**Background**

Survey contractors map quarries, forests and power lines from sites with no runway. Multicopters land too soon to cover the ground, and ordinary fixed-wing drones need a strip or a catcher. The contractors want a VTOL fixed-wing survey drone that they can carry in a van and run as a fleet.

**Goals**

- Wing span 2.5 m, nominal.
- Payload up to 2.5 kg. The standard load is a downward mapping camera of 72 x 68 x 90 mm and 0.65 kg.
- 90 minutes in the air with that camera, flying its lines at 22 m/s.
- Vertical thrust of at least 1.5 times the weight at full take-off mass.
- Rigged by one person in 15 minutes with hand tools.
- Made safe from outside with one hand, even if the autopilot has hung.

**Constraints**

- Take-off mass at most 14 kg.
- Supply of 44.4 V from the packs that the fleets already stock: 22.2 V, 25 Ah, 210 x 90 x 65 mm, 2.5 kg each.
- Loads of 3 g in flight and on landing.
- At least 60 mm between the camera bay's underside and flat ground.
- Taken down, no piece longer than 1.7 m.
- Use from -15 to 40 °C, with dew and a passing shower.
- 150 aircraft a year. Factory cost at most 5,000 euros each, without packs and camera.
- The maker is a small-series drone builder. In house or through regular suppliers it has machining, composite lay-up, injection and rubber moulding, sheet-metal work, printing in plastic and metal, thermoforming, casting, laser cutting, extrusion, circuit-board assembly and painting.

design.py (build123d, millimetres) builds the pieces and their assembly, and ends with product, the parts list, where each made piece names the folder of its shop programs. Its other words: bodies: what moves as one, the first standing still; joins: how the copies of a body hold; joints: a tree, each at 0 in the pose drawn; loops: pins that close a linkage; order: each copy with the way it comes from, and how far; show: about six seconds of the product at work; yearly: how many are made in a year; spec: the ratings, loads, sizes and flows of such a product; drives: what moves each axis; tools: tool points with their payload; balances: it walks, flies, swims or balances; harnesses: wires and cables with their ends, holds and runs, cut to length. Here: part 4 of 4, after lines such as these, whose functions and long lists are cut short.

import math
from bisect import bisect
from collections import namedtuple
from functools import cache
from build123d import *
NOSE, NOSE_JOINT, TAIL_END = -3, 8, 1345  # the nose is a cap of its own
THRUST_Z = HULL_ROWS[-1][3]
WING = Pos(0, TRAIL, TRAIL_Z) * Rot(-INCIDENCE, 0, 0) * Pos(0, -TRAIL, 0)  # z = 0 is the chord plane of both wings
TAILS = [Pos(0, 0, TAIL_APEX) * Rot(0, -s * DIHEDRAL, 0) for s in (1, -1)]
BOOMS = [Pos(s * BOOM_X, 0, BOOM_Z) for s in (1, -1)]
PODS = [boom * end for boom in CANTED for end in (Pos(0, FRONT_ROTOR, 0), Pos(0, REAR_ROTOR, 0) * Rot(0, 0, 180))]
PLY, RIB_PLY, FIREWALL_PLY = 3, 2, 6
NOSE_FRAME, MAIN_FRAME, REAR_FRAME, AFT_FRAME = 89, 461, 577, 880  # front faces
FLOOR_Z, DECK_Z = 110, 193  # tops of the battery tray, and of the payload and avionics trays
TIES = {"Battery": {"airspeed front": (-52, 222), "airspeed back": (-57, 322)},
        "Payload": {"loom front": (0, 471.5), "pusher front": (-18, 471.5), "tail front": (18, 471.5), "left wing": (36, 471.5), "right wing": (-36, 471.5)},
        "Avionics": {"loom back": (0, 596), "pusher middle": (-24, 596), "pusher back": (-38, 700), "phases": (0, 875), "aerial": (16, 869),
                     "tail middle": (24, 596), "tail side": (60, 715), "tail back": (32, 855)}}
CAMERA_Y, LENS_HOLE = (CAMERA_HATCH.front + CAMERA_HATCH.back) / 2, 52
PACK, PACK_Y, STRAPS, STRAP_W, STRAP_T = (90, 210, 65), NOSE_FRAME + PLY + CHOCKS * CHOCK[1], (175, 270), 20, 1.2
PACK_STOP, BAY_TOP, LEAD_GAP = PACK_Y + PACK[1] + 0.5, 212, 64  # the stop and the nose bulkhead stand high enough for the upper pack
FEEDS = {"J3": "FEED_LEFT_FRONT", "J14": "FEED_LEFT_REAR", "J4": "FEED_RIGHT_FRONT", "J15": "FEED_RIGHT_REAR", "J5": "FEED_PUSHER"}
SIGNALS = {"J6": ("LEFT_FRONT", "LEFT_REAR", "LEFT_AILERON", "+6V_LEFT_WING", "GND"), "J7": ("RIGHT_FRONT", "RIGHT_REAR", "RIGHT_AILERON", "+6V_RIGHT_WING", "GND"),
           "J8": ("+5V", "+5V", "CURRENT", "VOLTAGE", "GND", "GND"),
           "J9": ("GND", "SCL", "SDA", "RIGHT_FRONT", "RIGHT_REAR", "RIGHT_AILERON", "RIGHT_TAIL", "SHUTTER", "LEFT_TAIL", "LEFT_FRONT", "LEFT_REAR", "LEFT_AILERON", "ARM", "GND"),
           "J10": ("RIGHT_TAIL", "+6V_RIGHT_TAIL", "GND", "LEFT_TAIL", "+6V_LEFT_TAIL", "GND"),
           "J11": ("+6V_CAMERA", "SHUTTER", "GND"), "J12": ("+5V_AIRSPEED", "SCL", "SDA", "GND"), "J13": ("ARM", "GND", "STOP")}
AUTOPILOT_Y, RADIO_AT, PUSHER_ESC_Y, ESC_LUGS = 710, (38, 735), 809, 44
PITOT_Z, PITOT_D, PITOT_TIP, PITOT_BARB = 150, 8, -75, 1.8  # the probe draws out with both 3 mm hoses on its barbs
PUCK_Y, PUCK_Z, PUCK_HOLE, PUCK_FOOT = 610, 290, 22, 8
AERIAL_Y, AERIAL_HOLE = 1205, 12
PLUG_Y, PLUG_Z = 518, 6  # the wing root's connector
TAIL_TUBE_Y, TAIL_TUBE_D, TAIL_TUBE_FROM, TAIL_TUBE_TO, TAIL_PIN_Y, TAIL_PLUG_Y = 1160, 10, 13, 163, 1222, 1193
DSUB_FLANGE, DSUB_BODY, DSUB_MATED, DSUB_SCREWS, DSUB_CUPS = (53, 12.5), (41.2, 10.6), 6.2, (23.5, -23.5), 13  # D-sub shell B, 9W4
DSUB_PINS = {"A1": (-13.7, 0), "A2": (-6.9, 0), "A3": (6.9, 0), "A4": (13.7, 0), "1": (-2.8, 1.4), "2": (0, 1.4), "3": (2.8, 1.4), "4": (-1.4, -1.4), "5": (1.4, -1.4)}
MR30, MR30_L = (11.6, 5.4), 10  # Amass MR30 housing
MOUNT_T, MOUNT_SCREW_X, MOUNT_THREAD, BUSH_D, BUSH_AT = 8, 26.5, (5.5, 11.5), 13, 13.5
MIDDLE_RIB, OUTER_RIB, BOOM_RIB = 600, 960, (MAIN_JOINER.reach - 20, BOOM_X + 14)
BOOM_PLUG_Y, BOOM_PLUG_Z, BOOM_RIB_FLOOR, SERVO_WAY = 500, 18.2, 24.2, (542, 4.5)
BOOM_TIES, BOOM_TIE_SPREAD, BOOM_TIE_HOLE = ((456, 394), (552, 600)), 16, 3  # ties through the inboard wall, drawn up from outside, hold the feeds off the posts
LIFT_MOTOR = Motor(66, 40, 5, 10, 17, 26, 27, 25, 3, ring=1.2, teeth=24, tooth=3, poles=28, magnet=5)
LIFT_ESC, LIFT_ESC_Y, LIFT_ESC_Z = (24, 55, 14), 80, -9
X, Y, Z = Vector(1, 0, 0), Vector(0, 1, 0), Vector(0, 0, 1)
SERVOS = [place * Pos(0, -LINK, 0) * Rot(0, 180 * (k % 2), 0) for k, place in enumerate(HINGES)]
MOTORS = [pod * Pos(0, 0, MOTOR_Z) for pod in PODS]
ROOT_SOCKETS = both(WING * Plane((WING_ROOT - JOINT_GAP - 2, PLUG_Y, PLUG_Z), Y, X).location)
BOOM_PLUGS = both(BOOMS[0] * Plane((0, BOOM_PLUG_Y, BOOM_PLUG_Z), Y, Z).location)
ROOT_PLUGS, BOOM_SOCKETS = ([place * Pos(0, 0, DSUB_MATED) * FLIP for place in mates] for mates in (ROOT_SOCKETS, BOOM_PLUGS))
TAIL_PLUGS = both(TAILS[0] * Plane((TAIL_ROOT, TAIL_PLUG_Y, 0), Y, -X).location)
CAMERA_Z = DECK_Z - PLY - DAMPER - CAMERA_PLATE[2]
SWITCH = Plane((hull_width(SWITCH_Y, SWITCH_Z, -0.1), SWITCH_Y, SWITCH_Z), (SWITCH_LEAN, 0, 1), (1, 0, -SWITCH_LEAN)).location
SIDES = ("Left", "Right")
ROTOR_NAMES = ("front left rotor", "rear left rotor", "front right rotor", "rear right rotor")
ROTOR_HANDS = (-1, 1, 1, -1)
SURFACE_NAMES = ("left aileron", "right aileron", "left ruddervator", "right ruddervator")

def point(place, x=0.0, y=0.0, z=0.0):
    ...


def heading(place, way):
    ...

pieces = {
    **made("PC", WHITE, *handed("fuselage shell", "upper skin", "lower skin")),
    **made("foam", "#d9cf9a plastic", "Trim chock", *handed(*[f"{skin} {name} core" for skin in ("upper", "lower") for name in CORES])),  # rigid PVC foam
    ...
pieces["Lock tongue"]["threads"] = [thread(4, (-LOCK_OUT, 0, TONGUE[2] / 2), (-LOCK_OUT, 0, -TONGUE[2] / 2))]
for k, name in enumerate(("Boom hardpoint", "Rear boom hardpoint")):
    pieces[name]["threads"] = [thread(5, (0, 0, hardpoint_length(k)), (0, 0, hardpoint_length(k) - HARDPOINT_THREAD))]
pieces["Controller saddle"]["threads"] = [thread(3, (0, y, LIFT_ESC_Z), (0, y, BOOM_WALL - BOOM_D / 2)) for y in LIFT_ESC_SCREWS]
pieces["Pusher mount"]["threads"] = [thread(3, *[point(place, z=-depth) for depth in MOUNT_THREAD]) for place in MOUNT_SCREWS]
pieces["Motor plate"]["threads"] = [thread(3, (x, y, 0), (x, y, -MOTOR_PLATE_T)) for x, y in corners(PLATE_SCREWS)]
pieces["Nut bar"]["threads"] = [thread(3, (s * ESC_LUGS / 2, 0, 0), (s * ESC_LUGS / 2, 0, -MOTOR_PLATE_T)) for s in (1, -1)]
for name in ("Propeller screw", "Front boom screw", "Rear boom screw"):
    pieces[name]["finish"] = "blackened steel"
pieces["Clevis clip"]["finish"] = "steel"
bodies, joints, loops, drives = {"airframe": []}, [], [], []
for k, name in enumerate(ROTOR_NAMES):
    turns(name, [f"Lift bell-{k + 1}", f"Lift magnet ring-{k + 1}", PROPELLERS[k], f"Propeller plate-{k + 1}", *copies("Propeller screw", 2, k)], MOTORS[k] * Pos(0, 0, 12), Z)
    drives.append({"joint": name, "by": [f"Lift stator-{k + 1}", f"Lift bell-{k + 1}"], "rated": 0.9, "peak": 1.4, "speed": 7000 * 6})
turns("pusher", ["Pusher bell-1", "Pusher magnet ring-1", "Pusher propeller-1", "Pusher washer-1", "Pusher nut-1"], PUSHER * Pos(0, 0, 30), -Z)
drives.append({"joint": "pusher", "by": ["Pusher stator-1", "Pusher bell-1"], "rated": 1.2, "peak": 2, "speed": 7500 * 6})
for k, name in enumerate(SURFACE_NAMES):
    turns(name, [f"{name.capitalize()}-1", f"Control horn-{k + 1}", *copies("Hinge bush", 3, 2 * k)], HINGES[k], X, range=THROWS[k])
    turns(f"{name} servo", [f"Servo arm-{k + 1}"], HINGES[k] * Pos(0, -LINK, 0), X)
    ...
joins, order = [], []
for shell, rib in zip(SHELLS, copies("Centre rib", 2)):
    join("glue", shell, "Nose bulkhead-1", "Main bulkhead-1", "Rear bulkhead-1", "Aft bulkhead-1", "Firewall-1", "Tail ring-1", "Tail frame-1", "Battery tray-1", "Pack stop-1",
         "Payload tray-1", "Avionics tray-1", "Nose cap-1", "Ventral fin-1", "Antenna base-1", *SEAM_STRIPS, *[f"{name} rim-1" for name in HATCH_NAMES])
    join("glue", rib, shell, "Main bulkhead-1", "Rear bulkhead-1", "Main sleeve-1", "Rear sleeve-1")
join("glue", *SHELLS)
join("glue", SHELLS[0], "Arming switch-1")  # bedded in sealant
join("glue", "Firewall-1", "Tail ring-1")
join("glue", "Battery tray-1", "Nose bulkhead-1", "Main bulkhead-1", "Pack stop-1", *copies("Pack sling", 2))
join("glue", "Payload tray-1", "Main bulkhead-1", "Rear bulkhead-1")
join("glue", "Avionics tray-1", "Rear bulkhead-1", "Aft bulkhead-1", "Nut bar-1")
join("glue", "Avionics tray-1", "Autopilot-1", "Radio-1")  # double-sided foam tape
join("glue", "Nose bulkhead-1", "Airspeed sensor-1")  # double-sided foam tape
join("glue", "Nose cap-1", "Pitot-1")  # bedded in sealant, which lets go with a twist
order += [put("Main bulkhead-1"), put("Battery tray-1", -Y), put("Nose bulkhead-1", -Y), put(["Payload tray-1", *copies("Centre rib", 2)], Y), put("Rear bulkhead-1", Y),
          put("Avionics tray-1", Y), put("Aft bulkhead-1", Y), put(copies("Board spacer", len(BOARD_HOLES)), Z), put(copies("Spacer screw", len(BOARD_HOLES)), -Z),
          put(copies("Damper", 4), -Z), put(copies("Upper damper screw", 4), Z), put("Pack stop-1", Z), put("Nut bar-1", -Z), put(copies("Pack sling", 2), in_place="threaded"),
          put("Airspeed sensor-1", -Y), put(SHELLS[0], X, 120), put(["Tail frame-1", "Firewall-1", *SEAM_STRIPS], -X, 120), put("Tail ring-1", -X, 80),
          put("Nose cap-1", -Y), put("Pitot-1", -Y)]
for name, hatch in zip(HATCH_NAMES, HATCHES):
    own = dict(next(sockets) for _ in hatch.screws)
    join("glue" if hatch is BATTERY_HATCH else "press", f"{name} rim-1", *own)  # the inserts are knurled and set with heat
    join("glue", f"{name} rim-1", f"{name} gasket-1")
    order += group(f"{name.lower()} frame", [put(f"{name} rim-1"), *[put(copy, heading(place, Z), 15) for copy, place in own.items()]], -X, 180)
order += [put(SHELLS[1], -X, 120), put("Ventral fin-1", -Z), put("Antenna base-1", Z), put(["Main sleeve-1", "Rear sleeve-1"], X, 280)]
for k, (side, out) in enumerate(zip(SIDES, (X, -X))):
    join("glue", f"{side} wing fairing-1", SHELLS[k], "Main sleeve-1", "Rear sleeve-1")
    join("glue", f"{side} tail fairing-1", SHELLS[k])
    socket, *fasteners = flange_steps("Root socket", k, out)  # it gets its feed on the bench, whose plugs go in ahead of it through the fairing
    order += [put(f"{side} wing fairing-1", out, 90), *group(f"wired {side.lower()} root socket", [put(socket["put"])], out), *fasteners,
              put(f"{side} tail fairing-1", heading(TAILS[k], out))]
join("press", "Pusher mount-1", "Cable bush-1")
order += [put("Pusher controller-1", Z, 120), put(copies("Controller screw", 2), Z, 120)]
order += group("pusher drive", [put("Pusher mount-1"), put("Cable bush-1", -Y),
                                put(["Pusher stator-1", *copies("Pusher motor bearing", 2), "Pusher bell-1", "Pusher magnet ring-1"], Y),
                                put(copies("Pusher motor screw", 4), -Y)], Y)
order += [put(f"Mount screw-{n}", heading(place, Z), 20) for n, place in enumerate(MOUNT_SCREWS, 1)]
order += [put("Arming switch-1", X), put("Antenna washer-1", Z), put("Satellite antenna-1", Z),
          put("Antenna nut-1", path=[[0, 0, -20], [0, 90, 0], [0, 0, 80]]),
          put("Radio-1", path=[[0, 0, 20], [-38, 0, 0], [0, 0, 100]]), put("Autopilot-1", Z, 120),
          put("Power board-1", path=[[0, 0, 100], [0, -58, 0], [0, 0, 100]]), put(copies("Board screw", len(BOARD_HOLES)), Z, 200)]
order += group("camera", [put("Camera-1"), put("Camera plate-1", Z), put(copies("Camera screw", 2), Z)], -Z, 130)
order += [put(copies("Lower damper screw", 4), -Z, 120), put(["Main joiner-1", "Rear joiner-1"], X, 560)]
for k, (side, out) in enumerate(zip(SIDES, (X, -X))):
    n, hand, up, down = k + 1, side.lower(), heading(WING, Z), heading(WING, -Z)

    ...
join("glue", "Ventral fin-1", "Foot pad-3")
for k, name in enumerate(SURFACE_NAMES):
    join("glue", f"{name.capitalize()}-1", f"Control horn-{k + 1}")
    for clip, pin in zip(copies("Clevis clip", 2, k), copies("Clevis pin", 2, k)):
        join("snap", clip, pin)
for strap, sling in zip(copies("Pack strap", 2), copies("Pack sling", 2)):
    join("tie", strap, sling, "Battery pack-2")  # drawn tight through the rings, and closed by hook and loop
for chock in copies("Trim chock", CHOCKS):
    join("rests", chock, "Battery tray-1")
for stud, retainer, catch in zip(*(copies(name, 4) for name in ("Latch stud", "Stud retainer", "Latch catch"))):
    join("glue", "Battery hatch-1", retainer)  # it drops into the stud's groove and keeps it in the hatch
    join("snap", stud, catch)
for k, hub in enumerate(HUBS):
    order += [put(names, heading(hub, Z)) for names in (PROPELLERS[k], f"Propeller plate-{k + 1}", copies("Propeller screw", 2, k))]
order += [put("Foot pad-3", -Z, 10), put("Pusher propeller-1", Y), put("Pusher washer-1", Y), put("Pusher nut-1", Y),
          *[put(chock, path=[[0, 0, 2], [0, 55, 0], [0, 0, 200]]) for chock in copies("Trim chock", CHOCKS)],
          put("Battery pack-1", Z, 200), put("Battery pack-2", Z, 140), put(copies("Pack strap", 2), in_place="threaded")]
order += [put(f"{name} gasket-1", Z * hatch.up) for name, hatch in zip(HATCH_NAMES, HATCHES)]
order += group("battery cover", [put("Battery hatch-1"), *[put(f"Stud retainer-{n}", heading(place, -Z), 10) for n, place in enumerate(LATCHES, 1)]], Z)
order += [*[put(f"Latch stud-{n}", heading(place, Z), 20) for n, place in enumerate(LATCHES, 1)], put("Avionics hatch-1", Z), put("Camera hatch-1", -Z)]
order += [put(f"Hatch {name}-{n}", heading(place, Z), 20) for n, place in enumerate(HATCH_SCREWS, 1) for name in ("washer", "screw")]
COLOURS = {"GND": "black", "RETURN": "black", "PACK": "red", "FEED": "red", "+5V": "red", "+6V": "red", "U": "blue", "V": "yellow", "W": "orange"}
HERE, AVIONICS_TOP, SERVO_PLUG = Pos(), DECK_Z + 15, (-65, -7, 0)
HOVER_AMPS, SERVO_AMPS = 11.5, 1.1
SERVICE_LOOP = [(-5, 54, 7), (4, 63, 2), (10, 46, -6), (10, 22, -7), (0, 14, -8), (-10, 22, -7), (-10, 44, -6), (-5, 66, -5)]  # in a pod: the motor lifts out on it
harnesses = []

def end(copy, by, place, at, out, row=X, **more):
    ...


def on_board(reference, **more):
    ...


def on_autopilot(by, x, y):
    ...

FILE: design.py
def tie(name, over):
    """A cable tie through a tray's slots; over: the height of the bundle's middle."""
    owner = next(owner for owner, places in TIES.items() if name in places)
    return {"tie": f"{owner} tray-1", "at": [*TIES[owner][name], (FLOOR_Z if owner == "Battery" else DECK_Z) + over], "along": list(Y)}


def taped(copy, place, at, along):
    return {"by": "tape", "on": copy, "at": point(place, *at), "along": heading(place, along)}


def inline(by, place, at, out, row, mates, **more):
    """One half of a plug pair that lies loose."""
    return {"by": by, "at": point(place, *at), "out": heading(place, out), "row": heading(place, row), "mates": mates, **more}


def colour(net):
    return COLOURS.get(net.split("_")[0], "white")


def wire(net, start, finish, size="AWG26 PTFE", amps=0.02):
    """JST GH contacts take insulation of 1.0 at most, so their wires are PTFE."""
    return [net, start, finish, f"{size} {colour(net)}", amps]


def pin_to_pin(nets, start, finish, size="AWG26 PTFE", amps=0.5, first=1):
    return [wire(net, f"{start}.{first + k}", f"{finish}.{k + 1}", size, 0.02 if colour(net) == "white" else amps) for k, net in enumerate(nets)]


def lift_pair(feed, start, finish):
    """start, finish: an end, and its pins for plus and return."""
    return [wire(net, f"{start[0]}.{a}", f"{finish[0]}.{b}", "AWG12 PTFE", HOVER_AMPS) for net, a, b in zip((feed, "RETURN"), start[1:], finish[1:])]


def cups(copy, place, pins=DSUB_PINS):
    """The wires leave a D-sub along its contacts; its contacts snap in, and come out with a release tool."""
    middle_x = sum(DSUB_PINS[pin][0] for pin in pins) / len(pins)
    return {"on": copy, "by": "solder", "at": point(place, middle_x, 0, -DSUB_CUPS), "out": heading(place, -Z),
            "pins": {pin: point(place, *DSUB_PINS[pin], -DSUB_CUPS + 4 * pin.isdigit()) for pin in pins}}


def harness(name, after, ends, holds, runs, wires=(), cables=()):
    harnesses.append({"name": name, "after": after, "ends": ends, "holds": holds, "runs": runs, "wires": list(wires), "cables": list(cables)})


pack_back, pack_plug = PACK_Y + PACK[1], {"keyed": "either pack may go on either plug"}
harness("Upper pack lead", "Battery pack-2", {"pack": end("Battery pack-2", "lead", HERE, (-18, pack_back, 224), Y), "board": on_board("J1", **pack_plug)},
        {}, [["pack", 64, [-28, 366, 208], "board"]],
        [["MID", "pack.1", "board.1", "AWG8 silicone black", 4 * HOVER_AMPS], wire("PACK", "pack.2", "board.2", "AWG8 silicone", 4 * HOVER_AMPS)])
harness("Lower pack lead", "Battery pack-2", {"pack": end("Battery pack-1", "lead", HERE, (18, pack_back, 159), Y), "board": on_board("J2", **pack_plug)},
        {}, [["pack", 112, [24, 358, 180], [10, 364, 208], [-6, 370, 192], "board"]],
        [wire("GND", "pack.1", "board.1", "AWG8 silicone", 4 * HOVER_AMPS), ["MID", "pack.2", "board.2", "AWG8 silicone red", 4 * HOVER_AMPS]])
harness("Autopilot loom", "Board screw-1",
        {"power": on_board("J8"), "link": on_board("J9"), "power in": on_autopilot("JST GH 6", -13, -34), "link in": on_autopilot("JST GH 14", 8, -34)},
        {"main": tie("loom front", 3), "deck": tie("loom back", 3)},
        [["link", 90, [1, 444, 180], "main", 130, "deck", 105, [8, 655, 232], "link in"], ["power", 95, [-8, 442, 180], "main"], ["deck", 110, [-8, 655, 232], "power in"]],
        [*pin_to_pin(SIGNALS["J8"], "power", "power in"), *pin_to_pin(SIGNALS["J9"], "link", "link in", "AWG28 PTFE", 0.1)])
harness("Pusher feed", "Board screw-1", {"board": on_board("J5"), "controller": end("Pusher controller-1", "lead", HERE, (-10, PUSHER_ESC_Y - 33, 201), -Y)},
        {"main": tie("pusher front", 6), "rear": tie("pusher middle", 6), "deck": tie("pusher back", 6)},
        [["board", 105, [-6, 420, 192], "main", 130, "rear", 110, "deck", 90, [-29, 748, 201], "controller"]],
        pin_to_pin(("RETURN", FEEDS["J5"]), "board", "controller", "AWG10 silicone", 20))
harness("Pusher signal", "Autopilot-1", {"rail": on_autopilot("Dupont 3", 0, 34), "controller": end("Pusher controller-1", "lead", HERE, (8, PUSHER_ESC_Y - 33, 204), -Y)},
        {}, [["rail", 70, [3, 753, 238], [7, 763, 217], "controller"]],
        [wire("PUSHER", "rail.1", "controller.1", "AWG26 silicone"), wire("GND", "rail.3", "controller.2", "AWG26 silicone")])
harness("Pusher phases", "@pusher drive",
        {"controller": end("Pusher controller-1", "bullet", HERE, (0, PUSHER_ESC_Y + 33, 199), Y, pitch=6.5, mm2=4),  # 4 mm bullets
         "motor": end("Pusher stator-1", "lead", HERE, (0, TAIL_END, THRUST_Z - BUSH_AT), -Y)},
        {"aft": tie("phases", 5.5)},  # behind the tie the lead lies loose, so that it draws out with the motor
        [["controller", 19.5, "aft"], {"via": ["aft", 495, [0, TAIL_TUBE_Y, 202], [0, 1290, 229], "motor"], "cover": "braid"}],
        pin_to_pin("UVW", "controller", "motor", "AWG12 silicone", 29))
harness("Satellite lead", "Autopilot-1", {"puck": end("Satellite antenna-1", "lead", HERE, (0, PUCK_Y, PUCK_Z - 15), -Z), "port": {**on_autopilot("JST GH 6", -12, -8), "fitted_in_place": True}},
        {}, [["puck", 130, [-4, 630, 256], [-12, 682, 248], "port"]], pin_to_pin(("+5V", "GNSS_TX", "GNSS_RX", "SCL", "SDA", "GND"), "puck", "port", "AWG28 PTFE", 0.2))
harness("Radio lead", "Autopilot-1", {"radio": end("Radio-1", "JST GH 4", HERE, (RADIO_AT[0], RADIO_AT[1] - 18, DECK_Z + 12), Z), "port": on_autopilot("JST GH 4", 10, 6)},
        {}, [["radio", 60, [25, 714, 232], "port"]], pin_to_pin(("+5V", "RADIO_TX", "RADIO_RX", "GND"), "radio", "port"))
harness("Aerial", "Radio-1", {"radio": end("Radio-1", "SMA", HERE, (RADIO_AT[0], RADIO_AT[1] + 25, DECK_Z + 6), Y), "tip": {"by": "open", "at": [0, AERIAL_Y + 8, 120], "out": list(Z)}},
        {"aft": tie("aerial", 1)}, [["radio", 105, "aft", 440, [15, 1120, 212], [12, 1175, 210], [0, AERIAL_Y - 3, 208], [0, AERIAL_Y + 2, 190], "tip"]],
        cables=[{"kind": "coax", "d": 1.13, "from": "radio", "to": "tip"}])
harness("Airspeed lead", "Pitot-1", {"sensor": end("Airspeed sensor-1", "lead", HERE, (-12, NOSE_FRAME - 6, PITOT_Z), -X, Z), "board": on_board("J12", after="Board screw-1")},
        {"nose": taped("Nose bulkhead-1", HERE, (-44, NOSE_FRAME + PLY / 2, 133.2), Y), "front": tie("airspeed front", 1.5), "back": tie("airspeed back", 1.5)},
        [["sensor", 50, [-34, 76, 141], "nose", 140, [-52, 130, 128], "front", 103, "back", 149, [-60, PACK_STOP, 113], [-63, 400, 130], [-54, 438, 146], "board"]],
        pin_to_pin(SIGNALS["J12"], "sensor", "board", "AWG28 PTFE", 0.02))
for name, s in (("Pitot hose", 1), ("Static hose", -1)):  # their slack lets the probe's barbs come out ahead of the nose
    harness(name, "Pitot-1",
            {"probe": end("Pitot-1", "fitting", HERE, (s * PITOT_BARB, 26, PITOT_Z), Y), "sensor": end("Airspeed sensor-1", "fitting", HERE, (s * 4, NOSE_FRAME - 12, PITOT_Z), -Y)},
            {}, [["probe", 80, [s * 16, 52, PITOT_Z + 26], "sensor"]], cables=[{"kind": "silicone hose 3x1.5", "d": 3, "from": "probe", "to": "sensor"}])
harness("Arming lead", "Board screw-1", {"switch": end("Arming switch-1", "lead", SWITCH, (0, 0, -10), -Z), "board": on_board("J13", keyed="labelled")},
        {}, [["switch", 90, [62, 485, 164], [54, 462, 156], "board"]], pin_to_pin(SIGNALS["J13"], "switch", "board", "AWG28 PTFE", 0.02))
harness("Camera lead", "@camera", {"camera": end("Camera-1", "JST GH 3", HERE, (-24, CAMERA_Y - 34, 152), -Y), "board": on_board("J11", keyed="labelled")},
        {}, [["camera", 60, [-26, 460, 150], "board"]], pin_to_pin(SIGNALS["J11"], "camera", "board", amps=0.8))
# Each tail's plug has the slack to be drawn out of its fairing and plugged by hand.
harness("Tail feed", "Tail ring-1",
        {"board": on_board("J10", after="Board screw-1"), **{side: end(f"Tail plug-{k + 1}", "MR30", TAIL_PLUGS[k], (0, 0, 0), Z, keyed="labelled") for k, side in enumerate(SIDES)}},
        {**{name: tie(f"tail {name}", 3) for name in ("front", "middle", "side", "back")}, "frame": taped("Tail frame-1", HERE, (0, TAIL_TUBE_Y, 263), Y)},
        [["board", 90, [20, 444, 180], "front", 130, "middle", 130, "side", 150, [58, 775, 197], "back"], {"via": ["back", 320, "frame"], "cover": "braid"},
         ["frame", 115, [-8, 1195, 250], [10, 1200, 232], "Left"], ["frame", 110, [8, 1184, 250], [-10, 1186, 232], "Right"]],
        [line for side, first in (("Right", 1), ("Left", 4)) for line in pin_to_pin(SIGNALS["J10"][first - 1:first + 2], "board", side, "AWG22 silicone", SERVO_AMPS, first)])

for k, (side, s) in enumerate(zip(SIDES, (1, -1))):
    n, out, signals = k + 1, X * s, SIGNALS[f"J{6 + k}"]
    front_feed, rear_feed, tail_nets = FEEDS[f"J{3 + k}"], FEEDS[f"J{14 + k}"], SIGNALS["J10"][3 - 3 * k:6 - 3 * k]
    late = {"keyed": "labelled", "after": "Board screw-1"}
    harness(f"{side} wing feed", f"Root socket-{n}",
            {"front": on_board(f"J{3 + k}", **late), "rear": on_board(f"J{14 + k}", **late), "signal": on_board(f"J{6 + k}", **late), "root": cups(f"Root socket-{n}", ROOT_SOCKETS[k])},
            {"main": {**tie(f"{side.lower()} wing", 5), "after": "Board screw-1"}},
            [["front", 105, [s * 44, 420, 188], "main", 145, [s * 34, 495, 212], [s * 50, 514, 240], [s * 90, PLUG_Y, 246], "root"],
             ["rear", 105, [s * 28, 420, 188], "main"], ["signal", 90, [s * 42, 442, 180], "main"]],
            [*lift_pair(front_feed, ("front", 2, 1), ("root", "A1", "A2")), *lift_pair(rear_feed, ("rear", 2, 1), ("root", "A4", "A3")),
             *pin_to_pin(signals, "signal", "root", "AWG22 silicone", SERVO_AMPS)])
    # The boom's plug lies fore and aft, so its contacts are named from its forward end on the left and from its after end on the right.
    ahead, astern = (("A1", "A2", "1", "4"), ("A4", "A3", "3", "5"))[::s]
    harness(f"{side} wing loom", f"Boom socket-{n}",
            {"root": cups(f"Root plug-{n}", ROOT_PLUGS[k]), "boom": cups(f"Boom socket-{n}", BOOM_SOCKETS[k], ahead + astern),
             "servo": inline("Dupont 3", SERVOS[k], SERVO_PLUG, -X, Y, f"{side} wing servo lead.plug")},
            {name: taped(f"{side} lower {core} box core-1", WING, (s * x, y, z), out)
             for name, core, x, y, z in (("inner", "inner", 235, 514, -1), ("fork", "inner", 330, 514, -1), ("rib", "outer", 460, 538, -2), ("middle", "outer", 560, 518, -3),
                                         ("outer", "outer", 630, 518, -3))},
            [["root", 90, "inner", 100, "fork"], ["fork", 94, [s * 385, 506, 249], [s * 403, 502, 255], "boom"],
             ["fork", 145, point(WING, s * 392, *SERVO_WAY), point(WING, s * 428, *SERVO_WAY), "rib", 110, "middle", 74, point(WING, s * MIDDLE_RIB, 515, 3),
              "outer", 135, point(WING, s * 676, 552, 3), "servo"]],
            [*lift_pair(front_feed, ("root", "A1", "A2"), ("boom", *ahead[:2])), *lift_pair(rear_feed, ("root", "A4", "A3"), ("boom", *astern[:2])),
             wire(signals[0], "root.1", f"boom.{ahead[2]}"), wire(signals[1], "root.2", f"boom.{astern[2]}"), wire("GND", "root.5", "boom.4"), wire("GND", "root.5", "boom.5"),
             *pin_to_pin(signals[2:], "root", "servo", "AWG22 PTFE", SERVO_AMPS, 3)])
    for m, feed, pulse, name, pins, lengths in ((2 * k, front_feed, signals[0], "front", ahead, (47, 61, 255)), (2 * k + 1, rear_feed, signals[1], "rear", astern, (58, 47, 180))):
        controller_copy = f"Lift controller-{m + 1}"
        harness(f"{side} {name} feed", controller_copy,
                {"plug": cups(f"Boom plug-{n}", BOOM_PLUGS[k], pins), "controller": end(controller_copy, "lead", PODS[m], (0, LIFT_ESC_Y + LIFT_ESC[1], -2), Y)},
                {hold: {"tie": f"{side} boom tube-1", "at": point(BOOMS[k], -s * 11.4, y), "along": list(Y), "after": f"Boom plug-{n}"} for hold, y in zip(("near", "far"), BOOM_TIES[m % 2])},
                [{"via": ["plug", lengths[0], "near", lengths[1], "far", lengths[2], "controller"], "cover": "braid"}],  # with the ties cut, the plug lifts out on the slack
                [*lift_pair(feed, ("plug", *pins[:2]), ("controller", 1, 2)), wire(pulse, f"plug.{pins[2]}", "controller.3"), wire("GND", f"plug.{pins[3]}", "controller.4")])
        harness(f"{side} {name} phases", controller_copy,
                {"motor": end(f"Lift stator-{m + 1}", "bullet", MOTORS[m], (0, LIFT_MOTOR.base_d / 2, 1.6), Y, pitch=5.8),  # on short tails
                 "controller": end(controller_copy, "lead", PODS[m], (0, LIFT_ESC_Y, 0), -Y)},
                {}, [["motor", 165, *[point(PODS[m], *p) for p in SERVICE_LOOP], "controller"]], pin_to_pin("UVW", "motor", "controller", "AWG14 silicone", 16))
    for m, where, nets in ((k, "wing", signals[2:]), (k + 2, "tail", tail_nets)):
        harness(f"{side} {where} servo lead", f"Servo case-{m + 1}",
                {"plug": inline("Dupont 3", SERVOS[m], SERVO_PLUG, X, Y, f"{side} {where} loom.servo"), "servo": end(f"Servo case-{m + 1}", "lead", SERVOS[m], (-39, -7, 0), -X, Y)},
                {}, [["plug", 13, "servo"]], pin_to_pin(nets, "plug", "servo", "AWG26 silicone", SERVO_AMPS))
    harness(f"{side} tail loom", f"Tail plug-{n}",
            {"plug": end(f"Tail plug-{n}", "solder", TAIL_PLUGS[k], (0, 0, -MR30_L), -Z, pitch=3.5),
             "servo": inline("Dupont 3", SERVOS[k + 2], SERVO_PLUG, -X, Y, f"{side} tail servo lead.plug")},
            {}, [["plug", 76, point(TAILS[k], s * 92, 1215, 0), "servo"]], pin_to_pin(tail_nets, "plug", "servo", "AWG22 silicone", SERVO_AMPS))


def rotors_at(turns_made):
    return {name: 360 * turns_made * hand for name, hand in zip(ROTOR_NAMES, ROTOR_HANDS)}


def surfaces_at(*angles):
    return dict(zip(SURFACE_NAMES, angles))


product = {
    "name": "VTOL fixed-wing survey drone", "yearly": 150, "balances": True,
    "pieces": pieces, "bodies": bodies, "joins": joins, "joints": joints, "loops": loops, "drives": drives, "order": order, "harnesses": harnesses,
    "tools": [{"on": "Camera-1", "at": [0, CAMERA_Y, CAMERA_Z - 90], "payload_kg": 2.5}],  # in place of the camera; over 1.25 kg it takes lighter packs, chocked forward, to stay under 14 kg
    "show": [
        {"move": rotors_at(3), "seconds": 1.2, "steady": True},
        {"move": {**rotors_at(6), "pusher": 720, **surfaces_at(0, 0, 14, 14)}, "seconds": 1.2, "steady": True},
        {"move": {"pusher": 1800, **surfaces_at(22, -28, -20, 28)}, "seconds": 1.2, "steady": True},
        {"move": {"pusher": 2880, **surfaces_at(-28, 22, 28, -20)}, "seconds": 1.2, "steady": True},
        {"move": {**rotors_at(9), "pusher": 3240, **surfaces_at(0, 0, 0, 0)}, "seconds": 1.4, "steady": True}],
    "spec": {"size": [2500, 1565, 465], "grams": 12100, "volts": 44.4},
}
